**Product:** desk-top vision sorting kit, without the robot arm

**Who and why**
- Schools and training labs that own a small desk arm and want to teach camera-based sorting.
- A pupil lays an object in a marked zone. The camera recognises it, and the arm picks it up and drops it in the right place.
- Sold from a teaching catalogue, 2,000 kits a year.

**What it must do**
- Look straight down on the zone, 1920 × 1080 over USB, with its own dimmable light.
- Let a teacher set the camera by hand: 250 mm down, 30 mm fore and aft in all, 25° tilt each way.
- Sort 40 mm cubes into four removable places, and store the unsorted cubes.
- Pick up and release 150 g on the arm's command.

**Must fit**
- Guest arms with a reach of 260 to 280 mm, weighing 13 N with payload. The shortest must serve all four places.
- Arm feet: 4.8 mm toy-brick pins, 5 × 5 at 8 mm pitch; 5 mm pegs on 44 × 44; M3 on 80 × 94; M4 on 130 × 96.
- Arm flanges: toy-brick pins at 8 mm pitch. Some flanges turn; one always faces down.
- Supply: USB 5 V, 0.5 A. The arm's base gives 5 V, 1 A and two active-low signals. About 4.3 W in all; no mains.

**Limits**
- Desk area 600 × 450 mm; height 500 mm at any camera setting.
- At most 3 kg without the arm.
- One person carries it level between rooms with everything standing in place.
- Dry classroom use. It survives a hand leaning on the camera (50 N down) and a 50 N push along the pick-up tool.

**Cost**
- Build cost at or below €80, including tooling spread over three years.

---

## What the arm's reach fixes

The shortest arm reaches 260 mm, so its first axis sets the layout. With x to the right, y to the rear and the origin at the middle of a 500 × 400 mm plate, the arm stands at the front edge, its pin pattern at y −138.5. The zone is 150 mm square, centred at y 17. Its far corner lies √(75² + 230.5²) = 242 mm from the axis.

Two bins stand on each side. Three have their middles within about 210 mm. The rear right one has its middle at 288 mm, so the shortest arm can only drop a cube near its front inner corner, at about 258 mm. A cube turned 45° needs about 269 mm, which misses. The bin must move forward and inward, where 16 mm to the next rim and 29 mm to the zone are free. The store of unsorted cubes is at the rear left, beyond that arm's reach, because a pupil empties it by hand.

An arm stretched over the front edge must not tip the kit. Even with all 13 N at the longest reach, 280 mm, it tips with 13 × (0.280 − 0.0615) = 2.8 N m. The kit resists with 2.55 × 9.81 × 0.2 = 5.0 N m.

## Main choices

| Question | Chosen | Alternative | Why it loses |
|---|---|---|---|
| Plate | 8 mm acrylic with pockets | 8 mm aluminium with the same pockets | 1,240 cm³ × 2.7 = 3.3 kg, over the limit alone |
| | | one moulded tray | a 500 × 400 mould spread over 2,000 a year works against €80 |
| Camera support | one rear post with a boom | portal over the plate | the store's rim leaves 20 mm at the left edge; post and foot need 40 |
| | | gooseneck | no straight, repeatable settings |
| Pick-up | suction cup | finger gripper | needs a drive at the wrist and room round each cube |
| Pump | box on the plate | pump on the tool | puts 45 g of pump and valve on the wrist |

The post's front face is 308 mm from the arm's axis and its front foot 288 mm, so both stand outside the longest reach of 280 mm.

## A plate that carries its load

Bins, zone panel and pump box stand in pockets 5 or 6 mm deep, with floors of 3 or 2 mm, so they stay put when the plate is lifted level. The bins have about 1 mm of play a side, the box 0.5 mm, the panel 0.15 mm.

Without an arm, the tool and the pump's lead would lie loose and have to go into a bin before the plate is lifted. So the tool stands on two toy-brick pins, which enter the holes in its end. A sideways jolt of 1 g on its 24 g, 43 mm up, gives 0.024 × 9.81 × 43 = 10 N mm, or 1.6 N on 6.3 mm of pin. The pins are glued into the plate, with room below for their lips, so they don't strain the acrylic. The lead runs through a cable clip, which leaves about 100 mm free at each end. The clip's ring is 16 mm wide inside and the four wires take up 6 mm, so it catches the lead but doesn't grip it, and the 10 mm wide plugs could slip through. A clip under 10 mm inside must replace it. The USB lead has to be unplugged before the kit is carried; its hank, 12 mm thick, is then closed into the rear clip. Pins and clip are stock parts and add a little to the build cost.

Threads in acrylic would crack it. Flanged brass inserts enter from below, and each screw squeezes the sheet between the flange and the part above. An M5 screw at 2 N m pulls about 2 / (0.2 × 0.005) = 2,000 N. On 157 mm² of flange that is 13 MPa, against about 100 MPa in compression; creep stops when the part above lands on the sleeve, 0.1 mm down.

The arm's foot patterns go into a separate acetal base, which takes snap pins and threads better than acrylic does.

## Holding the camera under a leaning hand

Post and boom are 20 × 20 slotted profile, 394 and 90 mm long, held by stock die-cast brackets. Stock parts need no tooling and give two sliding adjustments in their slots, which serves the cost aim.

The worst case is the camera fully forward, 184 mm ahead of the post's face:

- **Moment on the boom bracket:** 50 × 0.184 = 9.2 N m.
- **Bracket screw:** it sits 8 mm above the leg's toe, so it sees 1,150 N against 2,000 N of clamping.
- **Bracket:** it is weakest at the screw hole, where two 2 mm gussets, 11 mm deep, and the leg between them have about 690 mm⁴. 9.2 N m × 6.8 mm / 690 mm⁴ gives about 90 MPa; A380 yields at about 160.
- **Post:** 50 × 0.194 = 9.7 N m, on a section modulus of about 700 mm³, gives 14 MPa of about 170.
- **Slide under the boom:** 50 N × 90 mm on its cored section gives about 54 MPa. That calls for PA6-GF30, which bears about 100 MPa when moist.

Tilt is a friction hinge. Two disc springs press the fork on the slide's blade with 185 N. At a friction of 0.3, two faces and a mean radius of 3.15 mm, that holds 0.35 N m. The 50 g head needs 0.05 × 9.81 × 0.037 = 0.02 N m. A leaning hand overcomes the friction, and the head turns to a solid stop at 30°. There 50 N × 37 mm on a lever of 6.4 mm pulls the fork with about 290 N. The ABS fork is then the piece in most doubt, still to be tested.

## Picture and light

The lens is about 370 mm above the zone. With a focal length of 2.8 mm, the zone's image is 150 × 2.8 / 370 = 1.1 mm square, which a 2 MP sensor covers easily. With the camera 250 mm down it is 3.5 mm; the module's sensor height and focus must be checked for that. Sixteen LEDs ring the lens behind an opal diffuser. A touch dish in the cap dims them, so no software is needed.

## Air: grip, and let go

The 15 mm cup has about 133 mm² inside its lip. At 50 kPa that gives 6.6 N; the cup is rated at 6 N, and 150 g weighs 1.5 N. The pump's flap valves would hold the vacuum after it stops, so a normally closed valve vents the line to drop the cube.

The tool takes pins in a side pad for flanges that turn, and in its end for the one that always faces down. Its brass stem is trapped between two shells, with a bulkhead behind it for the 50 N push.

## Pieces, materials and processes

| Piece | Material | Process | What it asks of the shape |
|---|---|---|---|
| Baseplate | acrylic | routed sheet | pocket corners of at least R3 |
| Zone panel | white acrylic | laser-cut | flat |
| Arm base | acetal | milled in two set-ups | holes from top and underside only |
| Post, boom | aluminium 6063-T6 | sawn profile, anodised | square cuts only |
| Camera slide | PA6-GF30 | moulded | ribbed channel instead of a thick bar |
| Camera shells, pump box, tool shells | ABS | moulded | even walls, draft, cored bosses |
| Diffuser | opal PC | moulded | draft |
| Air stem | brass C360 | turned from hexagon bar | one cross hole |
| Light and driver boards | FR4 | etched, reflowed | – |
| Cubes | beech | sawn, painted | – |

Nine small mouldings spread their tools over 3 × 2,000 = 6,000 kits. Bins, brackets, end caps, camera module, pump, valve, cup and fittings are bought.

## Leads and hose

The USB lead runs from the head down the post under two straps, with its slack in a hank for height changes. The pump's four-wire lead plugs into the box's rear window. An open input must keep pump and valve off. The hose leaves through a slot in the cover's rim, so the cover lifts off with the hose fitted.

## Assembly and service

1. Set the inserts and screw on the arm base.
2. Bracket the post to the plate. Slide two T-nuts into the boom, cap it, hang it on the post and cap the post.
3. Build the camera head, pin it to its slide and clamp that under the boom.
4. Strap the lead to the post, stick down the cable clips, glue in the tool's pins and set out panel, bins and cubes.
5. Close the tool round its stem. Fill the pump box, clip the hose, close the cover, push the hose onto the tool, and set the box in its pocket and the tool on its pins. Close the clip round the pump's lead.

Four screws from below open the pump box. With a cap prised out, boom or slide runs out of its slot.

## Check against the brief

| Target | Verdict |
|---|---|
| 600 × 450 mm | Met: 500 × 400 plate; the lead bulges about 5 mm past the rear edge |
| Height 500 mm | Met: 456 mm with the boom up and the head tilted |
| 3 kg | To be weighed: estimate 2.55 kg |
| 250 mm down | Met with a 3 mm hex key: 313 mm, once the straps are pushed down |
| 30 mm fore and aft | Met with the same key: 39 mm |
| 25° each way | Met: 30° |
| 1920 × 1080, dimmable light | Met by the bought module and the touch dimmer |
| Four places at 260 mm | Missed at the rear right bin by a turned cube, so the bin must move; one square to its walls just enters at about 258 mm, to be tested; the other three are met |
| Store for unsorted cubes | Met: a fifth bin holds four |
| Arm feet and flanges | Met for the patterns, which are all there; the fit of 5 mm pegs in 5 mm holes is to be tested |
| 13 N arm | Met for tipping, 2.8 against 5.0 N m |
| 150 g | Met: 6 N against 1.5 N; release to be tested |
| 50 N on camera | To be tested, the fork first; its stress at the stop and the plate's round the post's feet must be worked out before that |
| 50 N on tool | To be tested; on the side pad 50 N × 14.5 mm also levers the pins out, so the pull on them must be worked out |
| Supply | Met on USB: 0.37 A. Open on the arm: 0.5 A, but 0.9 A as the pump starts and 1.1 A with the vent on, so the vent must stay off then; the driver board needs an interlock, not in the model yet. 4.3 W in all |
| Carried level | To be tested: bins, panel and box stay put in their pockets; the rear clip takes the USB lead's hank; without an arm, two pins hold the tool and a clip catches the pump's lead without gripping it, so a smaller one must replace it. The test must show the pins' grip, that neither lead slips out of its clip, and that the free ends of the pump's lead stay on the plate |
| €80 | Not costed; parts, labour and tools must be added up before release. Stock profile, bought bins and a routed plate serve it |

design.py (build123d, millimetres) builds the pieces and their assembly, and ends with product, the parts list, where each made piece names the folder of its shop programs. Its other words: bodies: what moves as one, the first standing still; joins: how the copies of a body hold; joints: a tree, each at 0 in the pose drawn; after: joints that move first; holds_by: the pair that keeps a setting, or hand, or load; stops: copies that meet at the end of a range; cables: drawn only; order: each copy with the way it comes from, and how far; show: about six seconds of the product at work; in_place: wound, tied or threaded where it sits; carries: the load of its use; yearly: how many are made in a year; spec: the ratings, loads, sizes and flows of such a product; drives: what moves each axis; tools: tool points with their payload. Part 1 of 3:

FILE: design.py
"""Desk-top vision sorting kit: plate, arm base, camera stand, bins and vacuum unit. The guest arm is sold separately."""
import math

from build123d import *


# Plate
PLATE_W, PLATE_D, PLATE_T, PLATE_R, PLATE_EDGE = 500, 400, 8, 5, 0.5
NOTCH_W, NOTCH_D, NOTCH_R = 68, 6, 2.8
POCKET_R, POCKET_PLAY, ZONE_PLAY = 3, 0.5, 0.15  # panel, bins and pump lie in pockets; the play is on each side
POCKET_FLOOR, BOX_FLOOR = 3, 2
ZONE, ZONE_T, ZONE_Y = 150, 2, 17
MARKER, MARKER_T, MARKER_R, MARKER_AT = 24, 0.5, 0.5, 58

# Arm base
BASE_W, BASE_D, BASE_T, BASE_R, BASE_EDGE = 150, 115, 8, 3, 0.5
BASE_Y = (BASE_D - PLATE_D) / 2
PIN_D, PIN_PITCH, PIN_LAND, PIN_RELIEF_D, PIN_COLLAR = 4.8, 8, 6.3, 6.2, 0.8  # toy-brick (Technic) pins: the collar sinks in ahead of the land, the lip snaps out behind it
PIN_ROWS, PIN_FIELD_Y, PIN_L, HOLE_LEAD = 5, 4, 15.8, 0.3
PEG_D, PEG_GRID = 5, (44, 44)
BASE_SCREW_GRID, BASE_INSERT_GRID, BASE_TAP_GRID = (100, 72), (80, 94), (130, 96)
M4_CLEAR, M4_SINK, M5_CLEAR = 4.5, 9, 5.5  # ISO 273 medium; countersink for ISO 10642
INSERT_WALL = 0.5

# Flanged inserts, set into the plate from below: the screw squeezes the acrylic between flange and bracket or base
FLANGED = {4: (7, 13), 5: (9, 16)}  # thread: sleeve, flange across its flats
FLANGED_L, FLANGE_T, FLANGE_SEAT, FLANGED_PLAY = 7.5, 2, 2.4, 0.1

# Stand: 20 x 20 profile, slot 6, for M5 T-nuts
HEIGHT, PROFILE, PROFILE_R, CORE_D = 405, 20, 1.5, 4.2
SLOT, SLOT_LIP, SLOT_W, SLOT_SIDE, SLOT_DEPTH = 6.2, 1.6, 11, 3.5, 6.1
CAP_T, CAP_PIN, CAP_OVER_RIBS, CAP_PIN_L, CAP_TAB_L = 3, 4, 4.55, 6, 2
POST_Y, POST_L = 180, HEIGHT - PLATE_T - CAP_T
BOOM_L, BOOM_Z = 90, HEIGHT - PROFILE / 2
POST_FACE, BOOM_UNDER = POST_Y - PROFILE / 2, HEIGHT - PROFILE
BOOM_END = POST_FACE - BOOM_L
LEG, LEG_T, BRACKET_W, GUSSET_T, LEG_HOLE, LEG_HOLE_D = 20, 3, 17, 2, 12, 6
KEY_W, KEY_H, KEY_L, KEY_AT, KEY_PLAY, KEY_LEAD = 5.9, 1.3, 3, 2.5, 0.3, 0.7  # keys that run in the slot; their lead-in centres the T-nut
FOOT_TURNS = (0, 90, -90)
NUT_L, NUT_END, NUT_W, NUT_B, NUT_BEVEL = 14, 5, 10, 3.6, 1.7
NUT_NECK, NUT_RIB, NUT_RIB_L, NUT_BALL_D, NUT_BALL_AT = 6, 1.3, 8, 3, 6.5
STRAP_W, STRAP_T, STRAP_GRIP, STRAP_Z = 12, 2, 0.2, (94, 320)
CLIPS_AT, CLIP_FOOT, CLIP_W, CLIP_D, CLIP_H = ((88, 189, 0), (204, -29, 90)), 19, 10, 19, 23  # x, y, turn; the first takes the USB lead's hank for carrying, the second catches the pump's lead

# Camera head; z runs up from the rim round the diffuser
CAM_R, CAM_H, CAM_WALL, CAM_SEAMS, SEAM_GROOVE = 28.5, 28, 2.4, (12, 24.5), 0.3
CAM_Z, CAM_IN, CAM_CEILING = HEIGHT - CAM_H, CAM_R - CAM_WALL, CAM_H - 2
SPIGOT_R, SPIGOT_H, SPIGOT_PLAY = 27.1, 1.5, 0.15
DIFFUSER_R, DIFFUSER_T, DIFFUSER_SPRING, LENS_D, LENS_COLLAR = 27.1, 2, 0.3, 14, 4.5
LEDS, LED_R = 16, 23.1
LIGHT_R, LIGHT_T, LIGHT_Z, LIGHT_NOTCH = 25.8, 1, 18, (2.6, 2.2)
MODULE, MODULE_T, MODULE_HOLES, MODULE_GAP = 32, 1, 28, 3  # 32 mm board camera with an M12 lens
MODULE_Z, LIGHT_BACK = LIGHT_Z - MODULE_GAP - MODULE_T, LIGHT_Z + LIGHT_T
CLOSE_R, CLOSE_SEAT, HEADER_Y, HEADER_PINS = 19.3, 6, -13.5, 5
DECK_Z, DECK_TOP, DECK_SLOT_R = 24, CAM_CEILING - 0.2, 17
TOUCH_AT, TOUCH_PAD, TOUCH_GIVE = (-10, -5), (8, 8, 9.5), 0.9
EXIT_TURN, EXIT_Z, EXIT_W, EXIT_L, USB_SOCKET_AT, USB_D = -25, 21.8, 5, 7, 3, 3.5
RELIEF_IN, TAIL_D, TAIL_R = CAM_IN - 1.9, 0.8, 2.5  # where the lead's jacket ends; its four cores and their bends
TAIL_LAY = ((-8.5, 14), (-8.5, 6.5), (-14.5, 6.5), (-14.5, 13), (0, 16.5))  # corners of the cores' loop, across and along the lead's way out
PIVOT_Y, PIVOT_Z, PIVOT_D, CHEEK_T, CHEEK_R, TILT = 37, 18, 4.2, 3.3, 5.6, 30
FRICTION_D, FRICTION_H, FORK_ROOT_W, FORK_ROOT_Y, FORK_GUSSET = 8, 0.2, 16, CAM_R + 0.9, 2.4
WASHER_T, DISC_D, DISC_T, DISC_FREE, DISC_FITTED = 0.8, 8, 0.4, 0.6, 0.47  # ISO 7089 M4; DIN 2093 A 8, 185 N as fitted

# Camera slide, measured from the tilt pivot
BLADE_T, BLADE_BACK, BLADE_STOP = 4, 15, (1, 6.4)  # the stop faces run from, to
TONGUE_W, TONGUE_T, TONGUE_HOLE, TONGUE_KEY_AT = 16, 4.5, 64, NUT_RIB_L / 2 + KEY_PLAY
TONGUE_H, TONGUE_RIB, TONGUE_FLARE = 10, 2.4, (12, 28)  # a channel that flares out of the blade from, to
TONGUE_TOP, TONGUE_END = BOOM_UNDER - CAM_Z - PIVOT_Z, TONGUE_HOLE + 11

# Small bin; +x is its low end
BIN_L, BIN_W, BIN_H, BIN_WALL, BIN_DRAFT, BIN_END_DRAFT, BIN_R = 83, 95, 47, 2, 2.5, 3, 3
BIN_RIM_W, BIN_LEDGE, BIN_KNEE, BIN_LIP_Z, BIN_LIP_X = 102, 41, 18, 25, 43
BIN_HOOK, BIN_RIBS, BIN_RIB_Y, BIN_POCKET = 8.5, (-14, 9), 49.1, (83, 98)  # stacked, the ribs' feet pass inside the rim and stand on the ledge
BINS = ((-164, -136, 0), (-164, -9, 0), (148, 109, 180), (148, -9, 180))  # x, y, turn; the guest arm with the shortest reach drops a block into each

# Loading bin, blocks and cards
TRAY_FLOOR, TRAY_H, TRAY_W, TRAY_R, TRAY_BACK, TRAY_FRONT = (92, 100), 57, 105, 5, -53, 59
TRAY_KNEE, TRAY_LIP_Z, TRAY_LIP_X, TRAY_RIM, TRAY_GRIP, TRAY_LUG, TRAY_POCKET = 38, 39, 58, 2.5, 7, (4, 3, 1.5), (95, 101)
TRAY_AT = (-170, 109)
BLOCK, BLOCK_R, BLOCK_PITCH, BLOCKS_AT = 40, 1, 40.5, (-3, -6)
CARD, CARD_T, CARD_R, CARD_GRID = (32, 38), 1, 2, (34, 40)

# Mouldings: inside corners, and bosses for thread-forming screws ST2.2
INSIDE_R, PILOT, SCREW_CLEAR, HEAD_CLEAR, BOSS_D = 0.8, 1.7, 2.5, 4.7, 4.5

# Pump box
BOX_W, BOX_L, BOX_H, BOX_R, BOX_WALL, BOX_DRAFT, BOX_EDGE = 52, 72, 37, 7, 2, 1, 1.5
BOX_AT = (135, -151)
BOX_SCREW_GRID, BOX_POST_D, BOX_POST_Z = (37, 57), 7.8, 24
AIR_Z, TEE_AT, TEE_LEG, TEE_HUB = 14, (-8, 10), 11, 4.5
HOSE_D, HOSE_BORE, BARB_D, BARB_L, AIR_BORE = 5, 3, 3.8, 6, 1.8
HOSE_PORT_D, HOSE_SLOT_W, HOSE_SLOT_PLAY, HOSE_CLIP_WIRE = HOSE_D - 0.4, 6.6, 0.15, 0.8
ELBOW_HUB, LINK_L, TUBE_SHORT = 3, 12, 0.5  # three straight tubes and two elbows lead from tee to pump
PUMP_AT, PUMP_W, PUMP_HEAD_L, PUMP_MOTOR_L, PUMP_PORT, PUMP_TAG_Z, PUMP_PLAY = (11, TEE_AT[1] + TEE_HUB), 24, 20, 18, 4, 7, 0.3
PUMP_Z, ELBOW_Y = AIR_Z + PUMP_PORT, PUMP_AT[1] + LINK_L + 2 * TUBE_SHORT + ELBOW_HUB
VALVE_Y, VALVE_W, VALVE_L, VALVE_H, VALVE_TAG_X = -10, 12, 18, 10, 3.5
VALVE_SEAT, PLUNGER_D, PLUNGER_L, VALVE_STROKE = -1.5, 4, 11, 1.2
TAG_L, PAD, VALVE_PAD, VALVE_PAD_Y, PAD_R, PAD_GIVE, RIB_T = 2.5, (20, 18, 8), (11, 5, 8), -15.5, 1, 1.2, 1.4
DRIVER_Z, DRIVER_T, DRIVER_CORE_Z, DRIVER_SCREWS = 24.5, 1.6, 14.5, ((-18, -3), (-18, 18))
DRIVER_OUTLINE = ((-22, -17.5), (-2, -17.5), (-2, 33), (-14, 33), (-14, 23), (-22, 23))
LEAD_SOCKET_AT, PUMP_SOCKET_AT, VALVE_SOCKET_AT, WINDOW = (-8, 27), (-5.6, -11), (-12.8, -11), (14, 8)

# JST PH connectors, 2.0 pitch, side entry
PH_PITCH, PH_HOLE, PH_H, PH_MOUTH, PH_FLOOR, PH_PLUG_END, PH_GRIP, PH_WALL, WIRE_D = 2, 0.8, 4.8, 6.25, 1.2, 8.4, 0.06, 0.7, 1.3
JUMPER_PITCH = 2.54

# Suction tool; x runs along it to the cup, +z to the mounting pad
TOOL_L, TOOL_R, TOOL_WALL, TOOL_OVER_PAD, TOOL_PAD_D, TOOL_PAD_X = 63, 12.25, 1.8, 26.7, 20, 23.5
TOOL_SCREWS = [(x, y) for x in (20, 52) for y in (-8, 8)]
TOOL_SEAT, TOOL_SPIGOT_H, TOOL_HOSE_X, TOOL_VENT_Y, TOOL_AT, TOOL_TURN = 4, 1, 55, 8.5, (198, -100), 22
STEM_HEX, STEM_HEX_L, STEM_D, STEM_L, STEM_BORE, STEM_GROOVE = 8, 11, 6, 18, 2, (5, 13.8, 15.8)  # groove: diameter, from, to
STEM_PLAY, SHELF_T = 0.3, 1.6
STEM_X = TOOL_L - TOOL_WALL - STEM_HEX_L - STEM_PLAY
STEM_PORT, NIPPLE_HEX_H, NIPPLE_THREAD_L = TOOL_HOSE_X - STEM_X, 8, 3.6
GASKET_T, GASKET_FITTED = 0.6, 0.5
NIPPLE_SEAT = STEM_HEX / 2 + GASKET_FITTED
NIPPLE_BARB = NIPPLE_SEAT + NIPPLE_HEX_H  # the whole barb stands clear of the shell
CUP_R, CUP_ROOT, CUP_NECK_H, CUP_PITCH, CUP_FOLDS, CUP_WALL = 7.5, 5.7, 5, 4.5, 3, 1
CUP_H = CUP_NECK_H + CUP_FOLDS * CUP_PITCH

# Loose ends of the leads: x, y, z, turn
USB_PLUG_AT, LEAD_PLUG_AT, JUMPER_AT = (-122, 184, 27, 90), (239, -133, PLATE_T, 165), (237, -52, PLATE_T, 5)

# Coils: middle, half axes, turn, rise along and across, strands, radius at which the strands lie
HOSE_COIL = ((112, -87, 18), (30, 22), 10, (0.02, 0), 5, 4.8)
USB_COIL = ((-66, 162, 21.5), (47, 20), 24, (0.13, 0.2), 6, 4.4)
TIE_AT, HOSE_TIE_AT, TIE_D = 45, 255, 1.4

UP, DOWN = (Align.CENTER, Align.CENTER, Align.MIN), (Align.CENTER, Align.CENTER, Align.MAX)


def lean(height, draft):
    return abs(height) * math.tan(math.radians(draft))


def grid(pitch, middle=(0, 0)):
    """The four corners of a rectangular pattern."""
    return [(middle[0] + i * pitch[0] / 2, middle[1] + j * pitch[1] / 2) for i in (-1, 1) for j in (-1, 1)]


def row(count, pitch):
    return [(k - (count - 1) / 2) * pitch for k in range(count)]


def mirrored(side):
    """An outline from its right half."""
    return side + [(-x, y) for x, y in reversed(side)]


def lofted(*levels):
    """A block through rectangles (z, x, y, length, width, corner radius)."""
    with BuildPart() as block:
        for z, x, y, length, width, radius in levels:
            with BuildSketch(Plane.XY.offset(z)):
                with Locations((x, y)):
                    RectangleRounded(length, width, radius) if radius else Rectangle(length, width)
        loft(ruled=True)
    return block.part


def drafted(length, width, radius, start, end, draft, at=(0, 0)):
    """A block that has its size at the height start and narrows toward end."""
    less = 2 * lean(end - start, draft)
    return lofted((start, *at, length, width, radius), (end, *at, length - less, width - less, radius))


def blended(block, end, radius):
    """The block with the edges round its lowest (0) or highest (-1) face rounded."""
    with BuildPart() as rounded:
        add(block)
        fillet(rounded.edges().group_by(Axis.Z)[end], radius)
    return rounded.part


def turned(*profile):
    """A body of revolution about z from (radius, z) points."""
    with BuildPart() as body:
        with BuildSketch(Plane.XZ):
            Polygon(*profile, align=None)
        revolve(axis=Axis.Z)
    return body.part


def peg(d, start, end, draft=0.5):
    """A round boss or core that has its size at the height start and narrows toward end."""
    return turned((0, start), (d / 2, start), (d / 2 - lean(end - start, draft), end), (0, end))


def pilot_hole(start, end):
    """A cored hole for a thread-forming screw, which has its size halfway down."""
    return peg(PILOT + lean(end - start, 0.5), start, end)


def prism(plane, outline, width):
    """An outline drawn out equally to both sides of its plane."""
    with BuildPart() as body:
        with BuildSketch(plane):
            Polygon(*outline, align=None)
        extrude(amount=width / 2, both=True)
    return body.part


def circles_at(builder, z):
    return builder.edges().filter_by(GeomType.CIRCLE).filter_by_position(Axis.Z, z - 0.01, z + 0.01)


def tile(length, width, radius, thickness):
    with BuildPart() as sheet:
        with BuildSketch():
            RectangleRounded(length, width, radius)
        extrude(amount=thickness)
    return sheet.part


def barb(start, length=BARB_L):
    """Outline of a hose tail, from its root to its tip."""
    end = start + length
    return [(HOSE_BORE / 2, start), (HOSE_BORE / 2, end - 3), (BARB_D / 2, end - 3), (HOSE_BORE / 2 - 0.2, end)]


def tube(path):
    """Silicone tube 5 x 3 along a path."""
    with BuildPart() as hose:
        with BuildSketch(Plane(path @ 0, z_dir=path % 0)):
            Circle(HOSE_D / 2)
            Circle(HOSE_BORE / 2, mode=Mode.SUBTRACT)
        sweep(path=path)
    return hose.part


def coil_point(coil, angle, phase=0, out=1):
    """A point of a strand in a hank: angle round the hank, phase round the bundle (0 outside, 90 on top)."""
    (x, y, z), (a, b), turn, (along, across), _, radius = coil
    t, p = math.radians(angle), math.radians(phase)
    u, v = a * math.cos(t), b * math.sin(t)
    outward = Vector(b * math.cos(t), a * math.sin(t)).normalized() * (out * radius * math.cos(p))
    flat = (Vector(u, v) + outward).rotate(Axis.Z, turn)
    return (x + flat.X, y + flat.Y, z + along * u + across * v + out * radius * math.sin(p))


def hank(coil, start, end, step):
    """One length wound in several turns; it moves on by one strand each turn."""
    return [coil_point(coil, angle, -abs(angle - start) / coil[4]) for angle in range(start, end, step)]


# Places
FOOT_HOLES = [tuple(Vector(0, -PROFILE / 2 - LEG_HOLE).rotate(Axis.Z, turn) + Vector(0, POST_Y))[:2] for turn in FOOT_TURNS]
BASE_SCREWS = grid(BASE_SCREW_GRID, (0, BASE_Y))
PIN_HOLES = [(x, PIN_FIELD_Y + y) for x in row(PIN_ROWS, PIN_PITCH) for y in row(PIN_ROWS, PIN_PITCH)]
MODULE_SCREWS = grid((MODULE_HOLES, MODULE_HOLES))
CLOSE_SCREWS = [(CLOSE_R, 0), (0, CLOSE_R), (-CLOSE_R, 0), (0, -CLOSE_R)]
TOOL_PINS = [(TOOL_PAD_X + x, 0) for x in row(2, PIN_PITCH)]
PLATE_INSERTS = {4: BASE_SCREWS, 5: FOOT_HOLES}
BIN_MIDDLE = (BIN_LIP_X - BIN_L / 2) / 2 + 0.7  # of its pocket


def pocket(length, width, radius, play, floor, places):
    return length + 2 * play, width + 2 * play, radius + play, floor, places


POCKETS = {  # length, width, corner radius, floor, middles
    "camera zone": pocket(ZONE, ZONE, POCKET_R, ZONE_PLAY, POCKET_FLOOR, [(0, ZONE_Y)]),
    "pump box": pocket(BOX_W, BOX_L, BOX_R, POCKET_PLAY, BOX_FLOOR, [BOX_AT]),
    "small bin": pocket(*BIN_POCKET, POCKET_R, POCKET_PLAY, POCKET_FLOOR, [(x + BIN_MIDDLE * math.cos(math.radians(turn)), y) for x, y, turn in BINS]),
    "loading bin": pocket(*TRAY_POCKET, POCKET_R, POCKET_PLAY, POCKET_FLOOR, [(TRAY_AT[0] + 0.4, TRAY_AT[1])])}

CAMERA = Pos(0, ZONE_Y, CAM_Z)
EXIT = Rot(0, 0, EXIT_TURN)
PIVOT = CAMERA * Pos(0, PIVOT_Y, PIVOT_Z)
USB_SOCKET = EXIT * Pos(0, USB_SOCKET_AT, LIGHT_BACK) * Rot(0, 0, 180)
LIGHT_BOARD = Pos(0, 0, LIGHT_BACK) * Rot(0, 180, 0)
BOX = Pos(*BOX_AT, BOX_FLOOR)
DRIVER_TOP = DRIVER_Z + DRIVER_T
LEAD_SOCKET = Pos(*LEAD_SOCKET_AT, DRIVER_TOP) * Rot(0, 0, 180)
PUMP_SOCKET, VALVE_SOCKET = Pos(*PUMP_SOCKET_AT, DRIVER_TOP), Pos(*VALVE_SOCKET_AT, DRIVER_TOP)
PUMP = BOX * Pos(*PUMP_AT, PUMP_Z) * Rot(-90, 0, 0)
VALVE = BOX * Pos(TEE_AT[0], VALVE_Y, AIR_Z) * Rot(-90, 0, 0)
TOOL = Pos(*TOOL_AT, PLATE_T) * Rot(0, 0, TOOL_TURN) * Plane((0, 0, 0), x_dir=(0, 0, 1), z_dir=(0, 1, 0)).location
STEM = Pos(*TOOL_AT, PLATE_T + STEM_X) * Rot(0, 0, TOOL_TURN)
USB_PLUG = Pos(*USB_PLUG_AT[:3]) * Rot(0, 0, USB_PLUG_AT[3]) * Rot(-90, 0, 0)
LEAD_PLUG = Pos(*LEAD_PLUG_AT[:2], LEAD_PLUG_AT[2] - PH_WALL) * Rot(0, 0, LEAD_PLUG_AT[3])
JUMPER = Pos(*JUMPER_AT[:3]) * Rot(0, 0, JUMPER_AT[3])


def spot(place, *point):
    return tuple((place * Pos(*point)).position)


def heading(place, *way):
    return tuple((place * Pos(*way)).position - place.position)


def socket_pins(place, poles):
    return [spot(place, x, 0, 0)[:2] for x in row(poles, PH_PITCH)]


STAND_PINS = [spot(TOOL, 0, y, 0)[:2] for y in row(2, PIN_PITCH)]  # they hold the tool while no arm carries it


# ---------------------------------------------------------------- plate and arm base

def plate_outline():
    with BuildSketch() as outline:
        RectangleRounded(PLATE_W, PLATE_D, PLATE_R)
        with Locations((0, -PLATE_D / 2)):
            Rectangle(NOTCH_W, 2 * NOTCH_D, mode=Mode.SUBTRACT)
        fillet(outline.vertices().filter_by(lambda v: abs(v.X) < NOTCH_W), NOTCH_R)
    return outline.sketch


def flange_recess(thread):
    """Length, width and corner radius of the slot that holds an insert's flange by two flats."""
    flats = FLANGED[thread][1]
    return math.ceil(flats / math.cos(math.radians(30)) + 0.5), flats + 2 * FLANGED_PLAY, POCKET_R


def make_baseplate():
    with BuildPart() as plate:
        extrude(plate_outline(), amount=PLATE_T)
        for length, width, radius, floor, places in POCKETS.values():
            with BuildSketch(Plane.XY.offset(floor)):
                with Locations(*places):
                    RectangleRounded(length, width, radius)
            extrude(amount=PLATE_T, mode=Mode.SUBTRACT)
        chamfer(plate.edges().group_by(Axis.Z)[-1], PLATE_EDGE)
        for thread, places in PLATE_INSERTS.items():
            with BuildSketch():
                with Locations(*places):
                    RectangleRounded(*flange_recess(thread))
            extrude(amount=FLANGE_SEAT, mode=Mode.SUBTRACT)
            with Locations(*places):
                Hole((FLANGED[thread][0] + FLANGED_PLAY) / 2)
        with Locations(*[(x, y, PLATE_T) for x, y in STAND_PINS]):
            CounterBoreHole(PIN_D / 2, PIN_RELIEF_D / 2, PIN_COLLAR)
        with Locations(*STAND_PINS):
            Cylinder(PIN_RELIEF_D / 2, PLATE_T - PIN_COLLAR - PIN_LAND, align=UP, mode=Mode.SUBTRACT)  # room for the pins' lips
    return plate.part


def make_zone_panel():
    return tile(ZONE, ZONE, POCKET_R, ZONE_T)


def make_marker():
    return tile(MARKER, MARKER, MARKER_R, MARKER_T)


def make_arm_base():
    with BuildPart() as base:
        add(tile(BASE_W, BASE_D, BASE_R, BASE_T))
        chamfer(base.edges().group_by(Axis.Z)[-1], BASE_EDGE)
        with Locations((0, 0, BASE_T)):
            with Locations(*PIN_HOLES):
                CounterBoreHole(PIN_D / 2, PIN_RELIEF_D / 2, PIN_COLLAR)
            with Locations(*grid(PEG_GRID, (0, PIN_FIELD_Y))):
                CounterSinkHole(PEG_D / 2, PEG_D / 2 + HOLE_LEAD, counter_sink_angle=90)
            with Locations(*grid(BASE_SCREW_GRID)):
                CounterSinkHole(M4_CLEAR / 2, M4_SINK / 2, counter_sink_angle=90)
            with Locations(*grid(BASE_INSERT_GRID)):
                CounterSinkHole(3 / 2 + INSERT_WALL, 3 / 2 + INSERT_WALL + HOLE_LEAD, counter_sink_angle=90)  # M3 inserts for the arm's foot
            with Locations(*grid(BASE_TAP_GRID)):
                Hole(4 / 2)  # tapped M4
        with Locations(*PIN_HOLES):
            Cylinder(PIN_RELIEF_D / 2, BASE_T - PIN_COLLAR - PIN_LAND, align=UP, mode=Mode.SUBTRACT)  # room for the pins' lips
    return base.part


# ---------------------------------------------------------------- stand

def profile_section():
    face, floor = PROFILE / 2, SLOT_W / 2 - (SLOT_DEPTH - SLOT_SIDE)
    side = [(face + 1, SLOT / 2), (face - SLOT_LIP, SLOT / 2), (face - SLOT_LIP, SLOT_W / 2), (face - SLOT_SIDE, SLOT_W / 2), (face - SLOT_DEPTH, floor)]
    with BuildSketch() as section:
        RectangleRounded(PROFILE, PROFILE, PROFILE_R)
        with PolarLocations(0, 4):
            Polygon(*side, *[(x, -y) for x, y in reversed(side)], align=None, mode=Mode.SUBTRACT)
        fillet(section.vertices().filter_by(lambda v: min(abs(v.X), abs(v.Y)) < face - PROFILE_R - 1), 0.4)
        Circle(CORE_D / 2, mode=Mode.SUBTRACT)
    return section.sketch


def make_post():
    with BuildPart() as post:
        extrude(profile_section(), amount=POST_L)
    return post.part


def make_boom():
    with BuildPart() as boom:
        extrude(profile_section(), amount=BOOM_L)
    return boom.part


def make_end_cap():
    with BuildPart() as cap:
        add(tile(PROFILE, PROFILE, PROFILE_R, CAP_T))
        fillet(cap.edges().group_by(Axis.Z)[-1], 0.6)
        add(turned((0, 0), (CAP_PIN / 2, 0), (CAP_PIN / 2, 0.5 - CAP_PIN_L), (CAP_PIN / 2 - 0.4, -CAP_PIN_L), (0, -CAP_PIN_L)))
        with PolarLocations(CAP_OVER_RIBS / 2 - 0.5, 4):  # ribs that crush in the core hole
            add(turned((0, 0), (0.5, 0), (0.5, 2 - CAP_PIN_L), (0.1, 0.6 - CAP_PIN_L), (0, 0.6 - CAP_PIN_L)))
        add(peg(2, -CAP_PIN_L, 0, 1), mode=Mode.SUBTRACT)
        with PolarLocations(PROFILE / 2 - SLOT_LIP - 1, 4):
            add(drafted(1.4, SLOT_W - 1, 0, 0, -CAP_TAB_L, 2))  # tabs in the slots
    return cap.part


# The bracket stands on its heel: one leg runs along u, the other along v.
BRACKET_UV = Rot(0, -45, 0)
BRACKET_PARTING = LEG * math.sin(math.radians(45))
BRACKET_HOLES = [BRACKET_UV * Pos(LEG_HOLE, 0, 0), BRACKET_UV * Pos(0, 0, LEG_HOLE) * Rot(0, 90, 0)]


def make_corner_bracket():
    def slant(*points):
        return [spot(BRACKET_UV, u, 0, v)[::2] for u, v in points]

    top, inner = (LEG + LEG_T) * math.sin(math.radians(45)), BRACKET_W - 2 * GUSSET_T
    with BuildPart() as bracket:
        add(prism(Plane.XZ, slant((0.8, 0), (LEG, 0), (LEG, LEG_T), (LEG_T, LEG), (0, LEG), (0, 0.8)), BRACKET_W))
        side = [(BRACKET_W / 2 - lean(BRACKET_PARTING, 1.5), 0), (BRACKET_W / 2, BRACKET_PARTING), (BRACKET_W / 2 - lean(top - BRACKET_PARTING, 3), top)]
        add(prism(Plane.YZ, mirrored(side), 3 * LEG), mode=Mode.INTERSECT)
        with BuildPart(mode=Mode.SUBTRACT) as hollow:
            add(prism(Plane.XZ, slant((LEG_T, LEG_T), (2 * LEG, LEG_T), (LEG_T, 2 * LEG)), BRACKET_W))
            add(drafted(4 * LEG, inner, 0, top + 1, 0, 3), mode=Mode.INTERSECT)
            fillet(hollow.edges().filter_by(lambda e: e.bounding_box().min.Z < top / 2), 0.9)
        for v in (KEY_AT, LEG_HOLE + NUT_RIB_L / 2 + KEY_PLAY):  # keys for the post's slot, one on each side of the T-nut
            add(prism(Plane.XZ, slant((0, v), (KEY_LEAD - KEY_H, v), (-KEY_H, v + KEY_LEAD), (-KEY_H, v + 1.6), (0, v + KEY_L)), KEY_W))
        with Locations(*BRACKET_HOLES):
            Cylinder(LEG_HOLE_D / 2, 2 * LEG_T + 1, mode=Mode.SUBTRACT)
    return bracket.part


def make_strap():
    # Hook-and-loop tape, wound twice round post and lead
    with BuildPart() as strap:
        for grow, mode in ((STRAP_T, Mode.ADD), (0, Mode.SUBTRACT)):
            corner, ear = PROFILE / 2 - PROFILE_R, (PROFILE + USB_D) / 2
            with BuildSketch() as loop:
                Polygon((-corner, -corner), (corner, -corner), (ear + 0.6, -1), (ear + 0.6, 1), (corner, corner), (-corner, corner), align=None)
                offset(amount=PROFILE_R - STRAP_GRIP + grow)
            extrude(amount=STRAP_W, mode=mode)
    return strap.part


def make_cable_clip():
    middle = CLIP_H - CLIP_D / 2
    with BuildPart() as clip:
        add(tile(CLIP_FOOT, CLIP_FOOT, 1.5, 2.5))
        Box(CLIP_W, 9, middle - CLIP_D / 2 + 1.2, align=UP)
        with BuildSketch(Plane.YZ):
            with Locations((0, middle)):
                Circle(CLIP_D / 2)
            with Locations((-3, CLIP_H - 1.5)):
                Rectangle(9, 3)  # ratchet latch
            with Locations((0, middle)):
                Circle(CLIP_D / 2 - 1.4, mode=Mode.SUBTRACT)
        extrude(amount=CLIP_W / 2, both=True)
    return clip.part


# ---------------------------------------------------------------- camera

def tongue_outline(inset=0, tip=(BLADE_T / 2, TONGUE_FLARE[0])):
    half, tail = TONGUE_W / 2 - inset, TONGUE_END - TONGUE_W / 2
    with BuildSketch(Plane.XY.offset(TONGUE_TOP - TONGUE_H)) as outline:
        Polygon(*mirrored([tip, (half, TONGUE_FLARE[1] + inset / 4), (half, tail)]), align=None)
        with Locations((0, tail)):
            Circle(half)
    return outline.sketch


def make_camera_slide():
    under = TONGUE_TOP - TONGUE_H
    # At each end of the tilt the camera's wall lies on one face of the nose
    near, far = [Vector(FORK_ROOT_Y - PIVOT_Y, along).rotate(Axis.Z, -TILT) for along in BLADE_STOP]
    with BuildPart() as slide:
        add(prism(Plane.YZ, [(far.X, far.Y), (near.X, near.Y), (near.X, -near.Y), (far.X, -far.Y), (8, under), (BLADE_BACK, under), (BLADE_BACK, 2), (BLADE_BACK - 8, far.Y)], BLADE_T))
        extrude(tongue_outline(), amount=TONGUE_H)
        extrude(tongue_outline(TONGUE_RIB, (1, BLADE_BACK)), amount=TONGUE_H - TONGUE_T, taper=1, mode=Mode.SUBTRACT)
        add(drafted(TONGUE_W - 5, 24, 2, TONGUE_TOP, TONGUE_TOP - 2, 2, (0, TONGUE_HOLE - 23)), mode=Mode.SUBTRACT)  # cored out
        with Locations((0, TONGUE_HOLE, TONGUE_TOP)), PolarLocations(TONGUE_KEY_AT, 2, 90):
            add(prism(Plane.XZ, [(0, 0), (KEY_L, 0), (KEY_L, KEY_H), (KEY_LEAD, KEY_H), (0, KEY_H - KEY_LEAD)], KEY_W))
        with Locations((0, TONGUE_HOLE, 0)):
            Hole(M5_CLEAR / 2)
        Cylinder(PIVOT_D / 2, BLADE_T, rotation=(0, 90, 0), mode=Mode.SUBTRACT)
    return slide.part


def exit_notch():
    """Where the lead's strain relief passes the wall, and a slot in the deck for its collar and its plug."""
    floor = 2 * EXIT_Z - CAM_SEAMS[1]
    with BuildPart() as notch:
        add(drafted(EXIT_W + 0.2, 6, 0, CAM_CEILING, floor, 0.6, (0, CAM_R - 0.6)))
        add(drafted(EXIT_W, CAM_IN - DECK_SLOT_R, 1.5, CAM_CEILING, DECK_Z - 0.5, 0.6, (0, (CAM_IN + DECK_SLOT_R) / 2 - 0.6)))
        add(drafted(EXIT_W + 2.4, 2.2, 0.4, CAM_CEILING, DECK_Z - 1, 0.6, (0, CAM_IN - 1.3)))
    return EXIT * notch.part


def make_camera_cap():
    seam, seat = CAM_SEAMS[1], SPIGOT_R + SPIGOT_PLAY
    with BuildPart() as cap:
        add(turned((0, CAM_H), (CAM_R - 0.15, CAM_H), (CAM_R - 0.1, seam + SEAM_GROOVE), (CAM_R - 0.1 - SEAM_GROOVE, seam), (seat, seam), (seat - 0.03, CAM_CEILING), (0, CAM_CEILING)))
        fillet(cap.edges().group_by(Axis.Z)[-1].filter_by(GeomType.CIRCLE), 0.8)
        with Locations(*MODULE_SCREWS, *CLOSE_SCREWS):
            add(peg(BOSS_D, CAM_CEILING, LIGHT_BACK))
        fillet(circles_at(cap, CAM_CEILING), 0.5)
        with Locations(*MODULE_SCREWS, *CLOSE_SCREWS):
            add(pilot_hole(LIGHT_BACK, CAM_CEILING), mode=Mode.SUBTRACT)
        with Locations(TOUCH_AT):  # dish for the finger that dims the light
            add(peg(TOUCH_PAD[0] + 4, CAM_H, CAM_H - 0.3, 60), mode=Mode.SUBTRACT)
    return cap.part


def camera_fork():
    # Two cheeks on a gusseted saddle, drafted both ways from the tilt pivot, whose round lands squeeze the slide's blade
    middle, half, back = (BLADE_T + CHEEK_T) / 2, CHEEK_T / 2 - FRICTION_H, CAM_IN - 2
    with BuildPart() as cheek:
        with BuildSketch(Plane.YZ):
            with Locations((PIVOT_Y, PIVOT_Z)):
                Circle(CHEEK_R)
                Rectangle(PIVOT_Y - CAM_R, 2 * CHEEK_R, align=(Align.MAX, Align.CENTER))
        extrude(amount=CHEEK_T / 2, both=True)
        add(prism(Plane.XZ, mirrored([(half - 0.1, PIVOT_Z - CHEEK_R), (half, PIVOT_Z), (half - 0.1, PIVOT_Z + CHEEK_R)]), 4 * PIVOT_Y), mode=Mode.INTERSECT)
        with Locations(Pos(0, PIVOT_Y, PIVOT_Z) * Rot(0, 90, 0)):
            Cylinder(FRICTION_D / 2, CHEEK_T)
            Cylinder(PIVOT_D / 2, CHEEK_T, mode=Mode.SUBTRACT)
    with BuildPart() as fork:
        plan = mirrored([(FORK_ROOT_W / 2, back), (FORK_ROOT_W / 2, CAM_R - 1.4), (middle + half - 0.4, FORK_ROOT_Y + FORK_GUSSET), (middle, FORK_ROOT_Y + FORK_GUSSET), (middle, FORK_ROOT_Y)])
        for way in (-1, 1):
            with BuildSketch(Plane.XY.offset(PIVOT_Z)):
                Polygon(*plan, align=None)
            extrude(amount=CHEEK_R, dir=(0, 0, way), taper=0.6)
        add(peg(2 * (SPIGOT_R + SPIGOT_PLAY) + 0.4, 0, CAM_H, 0), mode=Mode.SUBTRACT)
        with Locations((-middle, 0), (middle, 0)):
            add(cheek.part)
    return fork.part


def make_camera_ring():
    # A cup: its deck, under the cap, takes the fork's moment off the wall
    low, high = CAM_SEAMS
    seat, foot, shoulder = SPIGOT_R + SPIGOT_PLAY, low + SEAM_GROOVE, low + SPIGOT_H + 0.1
    with BuildPart() as ring:
        add(turned((CAM_R - SEAM_GROOVE, low), (CAM_R, foot), (CAM_R - 0.12, high - SEAM_GROOVE), (CAM_R - 0.12 - SEAM_GROOVE, high), (SPIGOT_R, high),
                   (SPIGOT_R - 0.02, DECK_TOP - 0.4), (SPIGOT_R - 0.4, DECK_TOP), (0, DECK_TOP), (0, DECK_Z), (CAM_IN, DECK_Z), (CAM_IN + 0.1, shoulder), (seat - 0.03, shoulder), (seat, low)))
        fillet(circles_at(ring, DECK_Z), INSIDE_R)
        add(camera_fork())
        add(drafted(LIGHT_NOTCH[0] - 0.5, 2 * LIGHT_NOTCH[1] - 1, 0, DECK_Z, shoulder, 1, (0, 0.3 - LIGHT_R)))  # rib that clocks the light board
        add(exit_notch(), mode=Mode.SUBTRACT)
        with Locations(*MODULE_SCREWS, *CLOSE_SCREWS):  # the cap's bosses pass through
            add(peg(BOSS_D + 0.7, DECK_TOP, DECK_Z, 1), mode=Mode.SUBTRACT)
        add(drafted(TOUCH_PAD[0] + 1, TOUCH_PAD[1] + 1, PAD_R, DECK_TOP, DECK_Z, 1, TOUCH_AT), mode=Mode.SUBTRACT)
    return ring.part


def make_camera_bezel():
    seam, seat = CAM_SEAMS[0], DIFFUSER_R + SPIGOT_PLAY
    with BuildPart() as bezel:
        add(turned((seat, 0), (CAM_R - 0.12, 0), (CAM_R, seam - SEAM_GROOVE), (CAM_R - SEAM_GROOVE, seam), (SPIGOT_R, seam), (SPIGOT_R - 0.05, seam + SPIGOT_H),
                   (CAM_IN, seam + SPIGOT_H), (CAM_IN - 0.15, DIFFUSER_T), (seat - 0.03, DIFFUSER_T)))
    return bezel.part


def make_diffuser():
    bore = LENS_D / 2 + 0.3
    with BuildPart() as diffuser:
        add(turned((bore + 0.6, 0), (DIFFUSER_R - 0.5, 0), (DIFFUSER_R - 0.03, 0.5), (DIFFUSER_R, DIFFUSER_T), (bore + 1.4, DIFFUSER_T), (bore + 1.3, LENS_COLLAR), (bore, LENS_COLLAR), (bore + 0.05, 0.6)))
        with Locations(*CLOSE_SCREWS):  # the screws spring the plate until these posts land on the light board, so the three shells stay tight
            add(peg(HEAD_CLEAR + 2.8, DIFFUSER_T, CLOSE_SEAT + 1.5, 1))
            add(peg(SCREW_CLEAR + 2.5, CLOSE_SEAT + 1.5, LIGHT_Z - DIFFUSER_SPRING))
        fillet(circles_at(diffuser, DIFFUSER_T).filter_by(lambda e: e.radius < LENS_D), 0.5)
        with Locations(*CLOSE_SCREWS):
            add(peg(HEAD_CLEAR + 0.1, 0, CLOSE_SEAT), mode=Mode.SUBTRACT)
            add(peg(SCREW_CLEAR + 0.15, LIGHT_Z, CLOSE_SEAT), mode=Mode.SUBTRACT)
    return diffuser.part


def light_board_outline():
    with BuildSketch() as outline:
        Circle(LIGHT_R)
        with Locations((0, -LIGHT_R)):
            RectangleRounded(LIGHT_NOTCH[0], 2 * LIGHT_NOTCH[1], 0.6, mode=Mode.SUBTRACT)
    return outline.sketch


HEADER_HOLES = [(x, HEADER_Y) for x in row(HEADER_PINS, PH_PITCH)]
USB_HOLES = socket_pins(LIGHT_BOARD.inverse() * USB_SOCKET, 4)


def make_light_board():
    with BuildPart() as board:
        extrude(light_board_outline(), amount=LIGHT_T)
        with Locations(*MODULE_SCREWS, *CLOSE_SCREWS):
            Hole(SCREW_CLEAR / 2)
        with Locations(*HEADER_HOLES, *USB_HOLES):
            Hole(PH_HOLE / 2)
    return board.part


def make_module_board():
    with BuildPart() as board:
        add(tile(MODULE, MODULE, (MODULE - MODULE_HOLES) / 2, MODULE_T))
        with Locations(*MODULE_SCREWS):
            Hole(SCREW_CLEAR / 2 - 0.05)
        with Locations(*HEADER_HOLES):
            Hole(PH_HOLE / 2)
        with Locations((0, -6, MODULE_T)):
            Box(7, 7, 0.7, align=UP)  # USB video bridge
        Box(6, 6, 0.7, align=DOWN)  # image sensor
        with Locations((-12, 0, 0), (12, 0, 0), (0, 12, 0)):
            Box(4, 5, 1.2, align=DOWN)  # flash, crystal, regulator
    return board.part


def make_module_lens():
    front = -MODULE_Z
    with BuildPart() as lens:
        Box(15, 15, 3.5, align=DOWN)  # holder with the infrared filter
        Box(10, 10, 1.5, align=DOWN, mode=Mode.SUBTRACT)
        add(turned((0, -3.5), (7, -3.5), (7, -8), (6, -8), (6, front + 4), (LENS_D / 2, front + 4), (LENS_D / 2, front), (5.5, front), (4.5, front + 1), (0, front + 0.5)))
    return lens.part


def make_board_header():
    with BuildPart() as header:
        Box(HEADER_PINS * PH_PITCH, PH_PITCH, MODULE_GAP, align=UP)
        with Locations(*[(x, 0, MODULE_GAP / 2) for x, _ in HEADER_HOLES]):
            Cylinder(0.35, MODULE_GAP + 2 * MODULE_T + 1.6)
    return header.part


def make_touch_pad():
    # Conductive foam: carries the dimmer's electrode up to the cap
    return tile(*TOUCH_PAD[:2], PAD_R, TOUCH_PAD[2])


def make_spacer():
    return turned((1.35, 0), (2.5, 0), (2.5, MODULE_GAP), (1.35, MODULE_GAP))


def make_strain_relief():
    # Moulded on the lead; z runs outward from the head's axis
    high = 2 * (CAM_SEAMS[1] - EXIT_Z)
    with BuildPart() as relief:
        with Locations((0, 0, RELIEF_IN)):
            Box(EXIT_W + 2, high - 0.6, 1.5, align=UP)
        with Locations((0, 0, CAM_IN - 0.4)):
            Box(EXIT_W, high, CAM_WALL + 0.5, align=UP)
        add(turned((0, CAM_R + 0.1), (3.6, CAM_R + 0.1), (3.6, CAM_R + 1.5), (2.9, CAM_R + 1.5), (USB_D / 2 + 0.6, CAM_R + EXIT_L), (0, CAM_R + EXIT_L)))
        with Locations((0, 0, CAM_R + EXIT_L)):
            Hole(USB_D / 2 + 0.05)
    return relief.part


def make_usb_grip():
    # USB-A plug
    with BuildPart() as grip:
        add(drafted(16, 8, 2.4, 0, -19, 0))
        fillet(grip.edges().group_by(Axis.Z)[0], 1)
        for k in range(3):
            add(peg(6.6 - 0.6 * k, -20 - 3 * k, -22 - 3 * k, 0))  # ribs of the strain relief
        add(peg(USB_D + 1, -19, -28, 0))
    return grip.part


def make_usb_shell():
    with BuildPart() as shell:
        add(tile(12, 4.5, 0.5, 12))
        with Locations((0, 0.95, 12)):
            Box(11.4, 1.95, 9, align=DOWN, mode=Mode.SUBTRACT)
        with Locations((-2.8, 2.2, 5.8), (2.8, 2.2, 5.8)):
            Box(2.3, 1, 2.3, mode=Mode.SUBTRACT)
    return shell.part


def make_tie(coil, strand_d):
    with BuildPart() as tie:
        Torus(coil[5] + (strand_d + TIE_D) / 2 - 0.2, TIE_D / 2)
    return tie.part


# ---------------------------------------------------------------- bins, blocks, cards

def bin_edge(drop=0, lip=BIN_LIP_Z):
    """All that lies under the bin's upper edge, or under a line that runs so far below it."""
    knee = BIN_KNEE - lean(drop, 22.5)
    return prism(Plane.XZ, [(-BIN_L, -BIN_H), (BIN_L, -BIN_H), (BIN_L, lip), (knee + BIN_H - drop - lip, lip), (knee, BIN_H - drop), (-BIN_L, BIN_H - drop)], 2 * BIN_RIM_W)


def bin_tub(inset, width, side_draft):
    def size(z):
        return (z, 0, 0, BIN_L - 2 * inset - 2 * lean(BIN_H - z, BIN_END_DRAFT), width - 2 * inset - 2 * lean(BIN_H - z, side_draft), BIN_R - inset)

    return lofted(size(inset), size(BIN_H))


def make_small_bin():
    step, back = BIN_H - BIN_LEDGE, -BIN_L / 2
    with BuildPart() as small:
        with BuildPart():  # stacking rim
            add(bin_tub(0, BIN_RIM_W, 1))
            add(bin_edge(step + BIN_WALL, BIN_LIP_Z - 2 * BIN_WALL), mode=Mode.SUBTRACT)
        with BuildPart():
            add(bin_tub(0, BIN_W, BIN_DRAFT))
        for x in BIN_RIBS:
            add(lofted((0, x, 0, 1, 2 * BIN_RIB_Y - 1.2, 0), (BIN_LEDGE - 1, x, 0, 1.8, 2 * BIN_RIB_Y, 0)))
        # Label holder on the low end
        for y in (-1, 1):
            add(lofted((0, BIN_LIP_X - 3.5, y * (BIN_W / 2 - 6), 6, 1.2, 0), (BIN_LIP_Z, BIN_LIP_X - 3.3, y * (BIN_W / 2 - 6), 6.2, 1.8, 0)))
        add(drafted(6, BIN_W - 4, 1, BIN_LIP_Z, BIN_LIP_Z - BIN_WALL, 2, (BIN_LIP_X - 3, 0)))
        # Hook for a louvred panel
        add(drafted(BIN_HOOK + 3, BIN_RIM_W - 1, 0, BIN_H, BIN_H - BIN_WALL, 2, (back - BIN_HOOK / 2 + 1.5, 0)))
        add(drafted(BIN_WALL + 0.4, BIN_RIM_W - 1.4, 0, BIN_H - 1, BIN_H - BIN_HOOK, 2, (back - BIN_HOOK + BIN_WALL / 2 + 0.4, 0)))
        add(bin_edge(), mode=Mode.INTERSECT)
        add(blended(bin_tub(BIN_WALL, BIN_W, BIN_DRAFT), 0, INSIDE_R), mode=Mode.SUBTRACT)
        with BuildPart(mode=Mode.SUBTRACT):
            add(bin_tub(BIN_WALL, BIN_RIM_W, 1))
            add(bin_edge(step, BIN_LIP_Z - BIN_WALL), mode=Mode.SUBTRACT)
    return small.part


def tray_edge(drop=0):
    """All that lies under the loading bin's upper edge, or under a line that runs so far below it."""
    knee, far = TRAY_KNEE - lean(drop, 22.5), 2 * TRAY_H
    return prism(Plane.XZ, [(-far, -TRAY_H), (far, -TRAY_H), (far, TRAY_LIP_Z - drop), (knee + TRAY_H - TRAY_LIP_Z, TRAY_LIP_Z - drop), (knee, TRAY_H - drop), (-far, TRAY_H - drop)], 2 * TRAY_W)


def tray_tub(inset):
    def size(z):
        share = z / TRAY_H
        back, front = -TRAY_FLOOR[0] / 2 * (1 - share) + TRAY_BACK * share, TRAY_FLOOR[0] / 2 * (1 - share) + TRAY_FRONT * share
        return (z, (back + front) / 2, 0, front - back - 2 * inset, TRAY_FLOOR[1] * (1 - share) + TRAY_W * share - 2 * inset, TRAY_R - inset)

    return lofted(size(inset), size(TRAY_H + 1))


TRAY_SLOTS = [(TRAY_BACK - TRAY_GRIP / 2 + 0.7, y) for y in row(3, 32)]


def tray_slot():
    return drafted(2.6, 14, 1, TRAY_H - TRAY_RIM - 1, TRAY_H + 1, 2)


def make_loading_bin():
    back = TRAY_BACK - TRAY_GRIP
    with BuildPart() as tray:
        add(drafted(TRAY_LIP_X - back, TRAY_W + 2 * TRAY_RIM, 3, TRAY_H, 0, 0.6, ((TRAY_LIP_X + back) / 2 + 0.2, 0)))  # rim
        add(tray_edge(TRAY_RIM), mode=Mode.SUBTRACT)
        add(drafted(BIN_WALL, TRAY_W - 2, 0, TRAY_H - 1, TRAY_H - 6, 2, (back + BIN_WALL / 2 + 0.4, 0)))  # hook
        add(tray_tub(0))
        add(tray_edge(), mode=Mode.INTERSECT)
        add(blended(tray_tub(BIN_WALL), 0, INSIDE_R), mode=Mode.SUBTRACT)
        with Locations(*TRAY_SLOTS):
            add(tray_slot(), mode=Mode.SUBTRACT)
        for y in row(2, TRAY_W):  # stacking lugs
            add(drafted(*TRAY_LUG[:2], 0.5, TRAY_H, TRAY_H + TRAY_LUG[2], 5, (TRAY_BACK - 1, y)))
    return tray.part


def make_block():
    return tile(BLOCK, BLOCK, BLOCK_R, BLOCK)


def make_code_card():
    return tile(*CARD, CARD_R, CARD_T)


# ---------------------------------------------------------------- pump box

HOSE_PORT = Pos(-BOX_W / 2, TEE_AT[1], AIR_Z) * Rot(0, 90, 0)
PLUG_WINDOW = Pos(LEAD_SOCKET_AT[0], BOX_L / 2, DRIVER_TOP + PH_H / 2) * Rot(90, 0, 0)


def box_room():
    return blended(drafted(BOX_W - 2 * BOX_WALL, BOX_L - 2 * BOX_WALL, BOX_R - BOX_WALL, 0, BOX_H - BOX_WALL, BOX_DRAFT), -1, INSIDE_R)


def hose_slot(play=0):
    """The cover's slot, from its rim up to the hose's axis; with play, the base's tongue that fills it."""
    half = HOSE_SLOT_W / 2 - play
    return Pos(-BOX_W / 2, TEE_AT[1]) * prism(Plane.YZ, mirrored([(half + lean(AIR_Z, 2), 0), (half, AIR_Z - play)]), 2 * BOX_WALL + 1)


def hose_port():
    """The hole between cover and tongue, which nips the hose."""
    return HOSE_PORT * peg(HOSE_PORT_D, -1, BOX_WALL + 1, 0)


def make_pump_cover():
    ceiling = BOX_H - BOX_WALL
    with BuildPart() as cover:
        add(drafted(BOX_W, BOX_L, BOX_R, 0, BOX_H, BOX_DRAFT))
        fillet(cover.edges().group_by(Axis.Z)[-1], BOX_EDGE)
        add(box_room(), mode=Mode.SUBTRACT)
        with Locations(*grid(BOX_SCREW_GRID)):
            add(peg(BOSS_D + 0.1, ceiling, BOX_POST_Z))
            add(pilot_hole(BOX_POST_Z, ceiling - 1), mode=Mode.SUBTRACT)
        add(hose_slot(), mode=Mode.SUBTRACT)  # the cover goes on and off over the fitted hose
        add(hose_port(), mode=Mode.SUBTRACT)
        add(PLUG_WINDOW * drafted(*WINDOW, 0.8, -1, BOX_WALL + 1, 2), mode=Mode.SUBTRACT)  # room for fingernails; also lets the pump's air out
    return cover.part

def make_pump_base():
    floor, pump_under, valve_under = BOX_WALL, PUMP_Z - PUMP_W / 2, AIR_Z - VALVE_H / 2
    head_y, pump_left = PUMP_AT[1] - PUMP_HEAD_L / 2, PUMP_AT[0] - PUMP_W / 2
    with BuildPart() as base:
        add(drafted(BOX_W - 2 * BOX_WALL - 0.3, BOX_L - 2 * BOX_WALL - 0.3, BOX_R - BOX_WALL, 0, floor, 2))
        with Locations(*grid(BOX_SCREW_GRID)):
            add(peg(BOX_POST_D, floor, BOX_POST_Z, 0.7))
        with Locations(*DRIVER_SCREWS):
            add(peg(BOSS_D + 0.8, floor, DRIVER_Z))
        fillet(circles_at(base, floor).filter_by(lambda e: e.is_closed), 0.5)
        add(drafted(RIB_T + 0.2, 13, 0, floor, DRIVER_Z, 0.6, (DRIVER_SCREWS[0][0], DRIVER_SCREWS[0][1] - 7.5)))  # takes the push of the lead's plug
        with Locations(*grid(BOX_SCREW_GRID)):
            add(peg(HEAD_CLEAR + 0.4, 0, BOX_POST_Z - BOX_WALL), mode=Mode.SUBTRACT)
            Hole(SCREW_CLEAR / 2)
        with Locations(*DRIVER_SCREWS):
            add(peg(3, 0, DRIVER_CORE_Z), mode=Mode.SUBTRACT)
            add(pilot_hole(DRIVER_Z, DRIVER_CORE_Z), mode=Mode.SUBTRACT)
        # Pump cradle: two bearers, a stop at each end, and a side wall that also carries the board's edge
        for y in (-6, 6):
            add(drafted(PUMP_W - 2, RIB_T, 0, floor, pump_under, 1, (PUMP_AT[0], head_y + y)))
        for y in (PUMP_AT[1] + RIB_T / 2 + PUMP_PLAY, PUMP_AT[1] - PUMP_HEAD_L - PUMP_MOTOR_L - RIB_T / 2 - PUMP_PLAY):
            add(drafted(6, RIB_T, 0, floor, pump_under + 3, 1, (PUMP_AT[0] - 1, y)))
        add(drafted(RIB_T + 0.2, PUMP_HEAD_L - 4, 0, floor, DRIVER_Z, 0.6, (pump_left - RIB_T / 2 - 0.2, head_y)))
        # Valve pocket: two bearers, a wall on each side and a stop behind
        side, tail = (VALVE_W + RIB_T) / 2 + PUMP_PLAY, VALVE_Y - VALVE_L
        for x, length in ((-side, VALVE_L - 5), (side, 4.5)):
            add(drafted(RIB_T, length, 0, floor, valve_under + 3, 0.6, (TEE_AT[0] + x, tail + length / 2)))
        add(drafted(8, RIB_T, 0, floor, valve_under + 3, 0.6, (TEE_AT[0], tail - RIB_T / 2 - PUMP_PLAY)))
        for x in (-3, 3):
            add(drafted(RIB_T + 0.2, VALVE_L, 0, floor, valve_under, 0.6, (TEE_AT[0] + x, VALVE_Y - VALVE_L / 2 - 1)))
        # Saddle under the tee, a stop behind it that takes the hose's push, and a fork round its neck that takes the pull
        behind, line_under = TEE_AT[0] + HOSE_D / 2, AIR_Z - HOSE_D / 2
        fork = TEE_AT[0] - HOSE_D / 2 - RIB_T / 2 - 0.2
        for start, top in ((fork, line_under), (behind, AIR_Z + HOSE_D / 2)):
            add(drafted(pump_left - RIB_T / 2 - start, RIB_T + 0.2, 0, floor, top, 0.6, ((pump_left - RIB_T / 2 + start) / 2, TEE_AT[1])))
        add(drafted(RIB_T + 0.2, 2 * HOSE_D + 1, 0, floor, AIR_Z + HOSE_D / 2, 0.6, (fork, TEE_AT[1])))
        add(drafted(RIB_T + 0.5, HOSE_D - 0.2, 0, AIR_Z + HOSE_D / 2, line_under, 1, (fork, TEE_AT[1])), mode=Mode.SUBTRACT)
        for x in (TEE_AT[0], PUMP_AT[0]):  # bearers under the elbows
            add(drafted(RIB_T + 0.2, HOSE_D, 0, floor, line_under, 0.6, (x, ELBOW_Y - 0.5)))
        with BuildPart():  # tongue in the cover's slot, with a rib behind it
            add(hose_slot(HOSE_SLOT_PLAY))
            add(drafted(BOX_W, BOX_L, BOX_R, 0, BOX_H, BOX_DRAFT), mode=Mode.INTERSECT)
            add(drafted(BOX_W, BOX_L, 0, AIR_Z, floor, 0.6, (BOX_WALL + 0.1, 0)), mode=Mode.SUBTRACT)
            add(hose_port(), mode=Mode.SUBTRACT)
            add(drafted(5, RIB_T, 0, floor, line_under, 0.6, (BOX_WALL + 2 - BOX_W / 2, TEE_AT[1])))
    return base.part


def make_foam_pad():
    return tile(*PAD[:2], PAD_R, PAD[2])


def make_valve_pad():
    # Holds the valve down, away from the board's pins
    return tile(*VALVE_PAD[:2], PAD_R, VALVE_PAD[2])


def make_pump_head():
    # Diaphragm head; z runs from the motor to the ports
    with BuildPart() as head:
        add(drafted(PUMP_W, PUMP_W, 4, 0, -PUMP_HEAD_L, 0))
        for z in (-3, -7):
            with BuildSketch(Plane.XY.offset(z)):  # joints of port cap, valve plate and crank case
                Rectangle(PUMP_W + 2, PUMP_W + 2)
                RectangleRounded(PUMP_W - 0.8, PUMP_W - 0.8, 3.6, mode=Mode.SUBTRACT)
            extrude(amount=-0.5, mode=Mode.SUBTRACT)
        with Locations((0, PUMP_PORT), (0, -PUMP_PORT)):  # inlet below, outlet above
            add(turned((0, 0), *barb(0), (0, BARB_L)))
            add(peg(AIR_BORE, BARB_L, -4, 0), mode=Mode.SUBTRACT)
        add(peg(16, -3.5, -6.5, 0), mode=Mode.SUBTRACT)  # chamber over the diaphragm
        add(peg(18, -8, -PUMP_HEAD_L, 0), mode=Mode.SUBTRACT)  # crank case
    return head.part


def make_pump_motor():
    back = -PUMP_HEAD_L - PUMP_MOTOR_L
    with BuildPart() as motor:
        add(turned((0, -PUMP_HEAD_L), (PUMP_W / 2, -PUMP_HEAD_L), (PUMP_W / 2, back + 0.6), (PUMP_W / 2 - 0.6, back), (3, back), (3, back - 1), (0, back - 1)))
        with Locations((0, -PUMP_TAG_Z, back), (0, PUMP_TAG_Z, back)):
            Box(2, 0.5, TAG_L, align=DOWN)
        add(peg(17, -PUMP_HEAD_L - 1.5, back + 1.5, 0), mode=Mode.SUBTRACT)  # room between the magnets
        add(peg(2.06, -PUMP_HEAD_L, back, 0), mode=Mode.SUBTRACT)  # sintered bushes
    return motor.part


def make_pump_rotor():
    front, back = -PUMP_HEAD_L, -PUMP_HEAD_L - PUMP_MOTOR_L
    with BuildPart() as rotor:
        add(peg(2, front + 4, back + 0.2, 0))  # shaft
        add(peg(16, front - 3, front - 12, 0))  # armature
        add(peg(4, front - 1.6, back + 1.6, 0))  # sleeve and commutator
        add(peg(10, front + 1, front + 5, 0))  # eccentric
        with Locations((2.5, 0)):
            add(peg(1.5, front + 5, front + 11, 0))  # its pin rocks the diaphragm
    return rotor.part


def make_vent_valve():
    # z runs from the coil to the nozzle; air enters at the sides, by the seat
    with BuildPart() as valve:
        Box(VALVE_W, VALVE_H, VALVE_L, align=DOWN)
        with Locations((0, 0, -5)):
            Box(VALVE_W, VALVE_H - 2, VALVE_L - 7, align=DOWN, mode=Mode.SUBTRACT)
            Cylinder(VALVE_H / 2 - 0.8, VALVE_L - 7, align=DOWN)  # coil in its steel yoke
        add(turned((0, 0), *barb(0), (0, BARB_L)))
        add(peg(AIR_BORE, BARB_L, VALVE_SEAT, 0), mode=Mode.SUBTRACT)
        add(peg(PLUNGER_D + 3, VALVE_SEAT, VALVE_SEAT - 2.2, 0), mode=Mode.SUBTRACT)
        add(peg(PLUNGER_D + 0.08, VALVE_SEAT, VALVE_SEAT - PLUNGER_L - VALVE_STROKE, 0), mode=Mode.SUBTRACT)
        with Locations((0, 0, VALVE_SEAT - 1.1)):
            Cylinder(AIR_BORE / 2, VALVE_W, rotation=(0, 90, 0), mode=Mode.SUBTRACT)
        with Locations((-VALVE_TAG_X, -VALVE_H / 2 + 1.5, -VALVE_L), (VALVE_TAG_X, -VALVE_H / 2 + 1.5, -VALVE_L)):
            Box(1.2, 0.5, TAG_L - 1, align=DOWN)
    return valve.part


def make_valve_plunger():
    return peg(PLUNGER_D, VALVE_SEAT, VALVE_SEAT - PLUNGER_L, 0)


def barbed_fitting(legs, hub, reach):
    with BuildPart() as fitting:
        Box(HOSE_D, HOSE_D, HOSE_D)
        with Locations(*legs):
            add(turned((0, 0), (HOSE_D / 2 - 0.3, 0), (HOSE_D / 2 - 0.3, hub), *barb(hub, reach - hub), (0, reach)))
        with Locations(*legs):
            add(peg(AIR_BORE, -AIR_BORE / 2, reach, 0), mode=Mode.SUBTRACT)
    return fitting.part


def make_tee():
    return barbed_fitting([Rot(90, 0, 0), Rot(-90, 0, 0), Rot(0, -90, 0)], TEE_HUB, TEE_LEG)


def make_elbow():
    return barbed_fitting([Rot(90, 0, 0), Rot(0, 90, 0)], ELBOW_HUB, ELBOW_HUB + BARB_L)
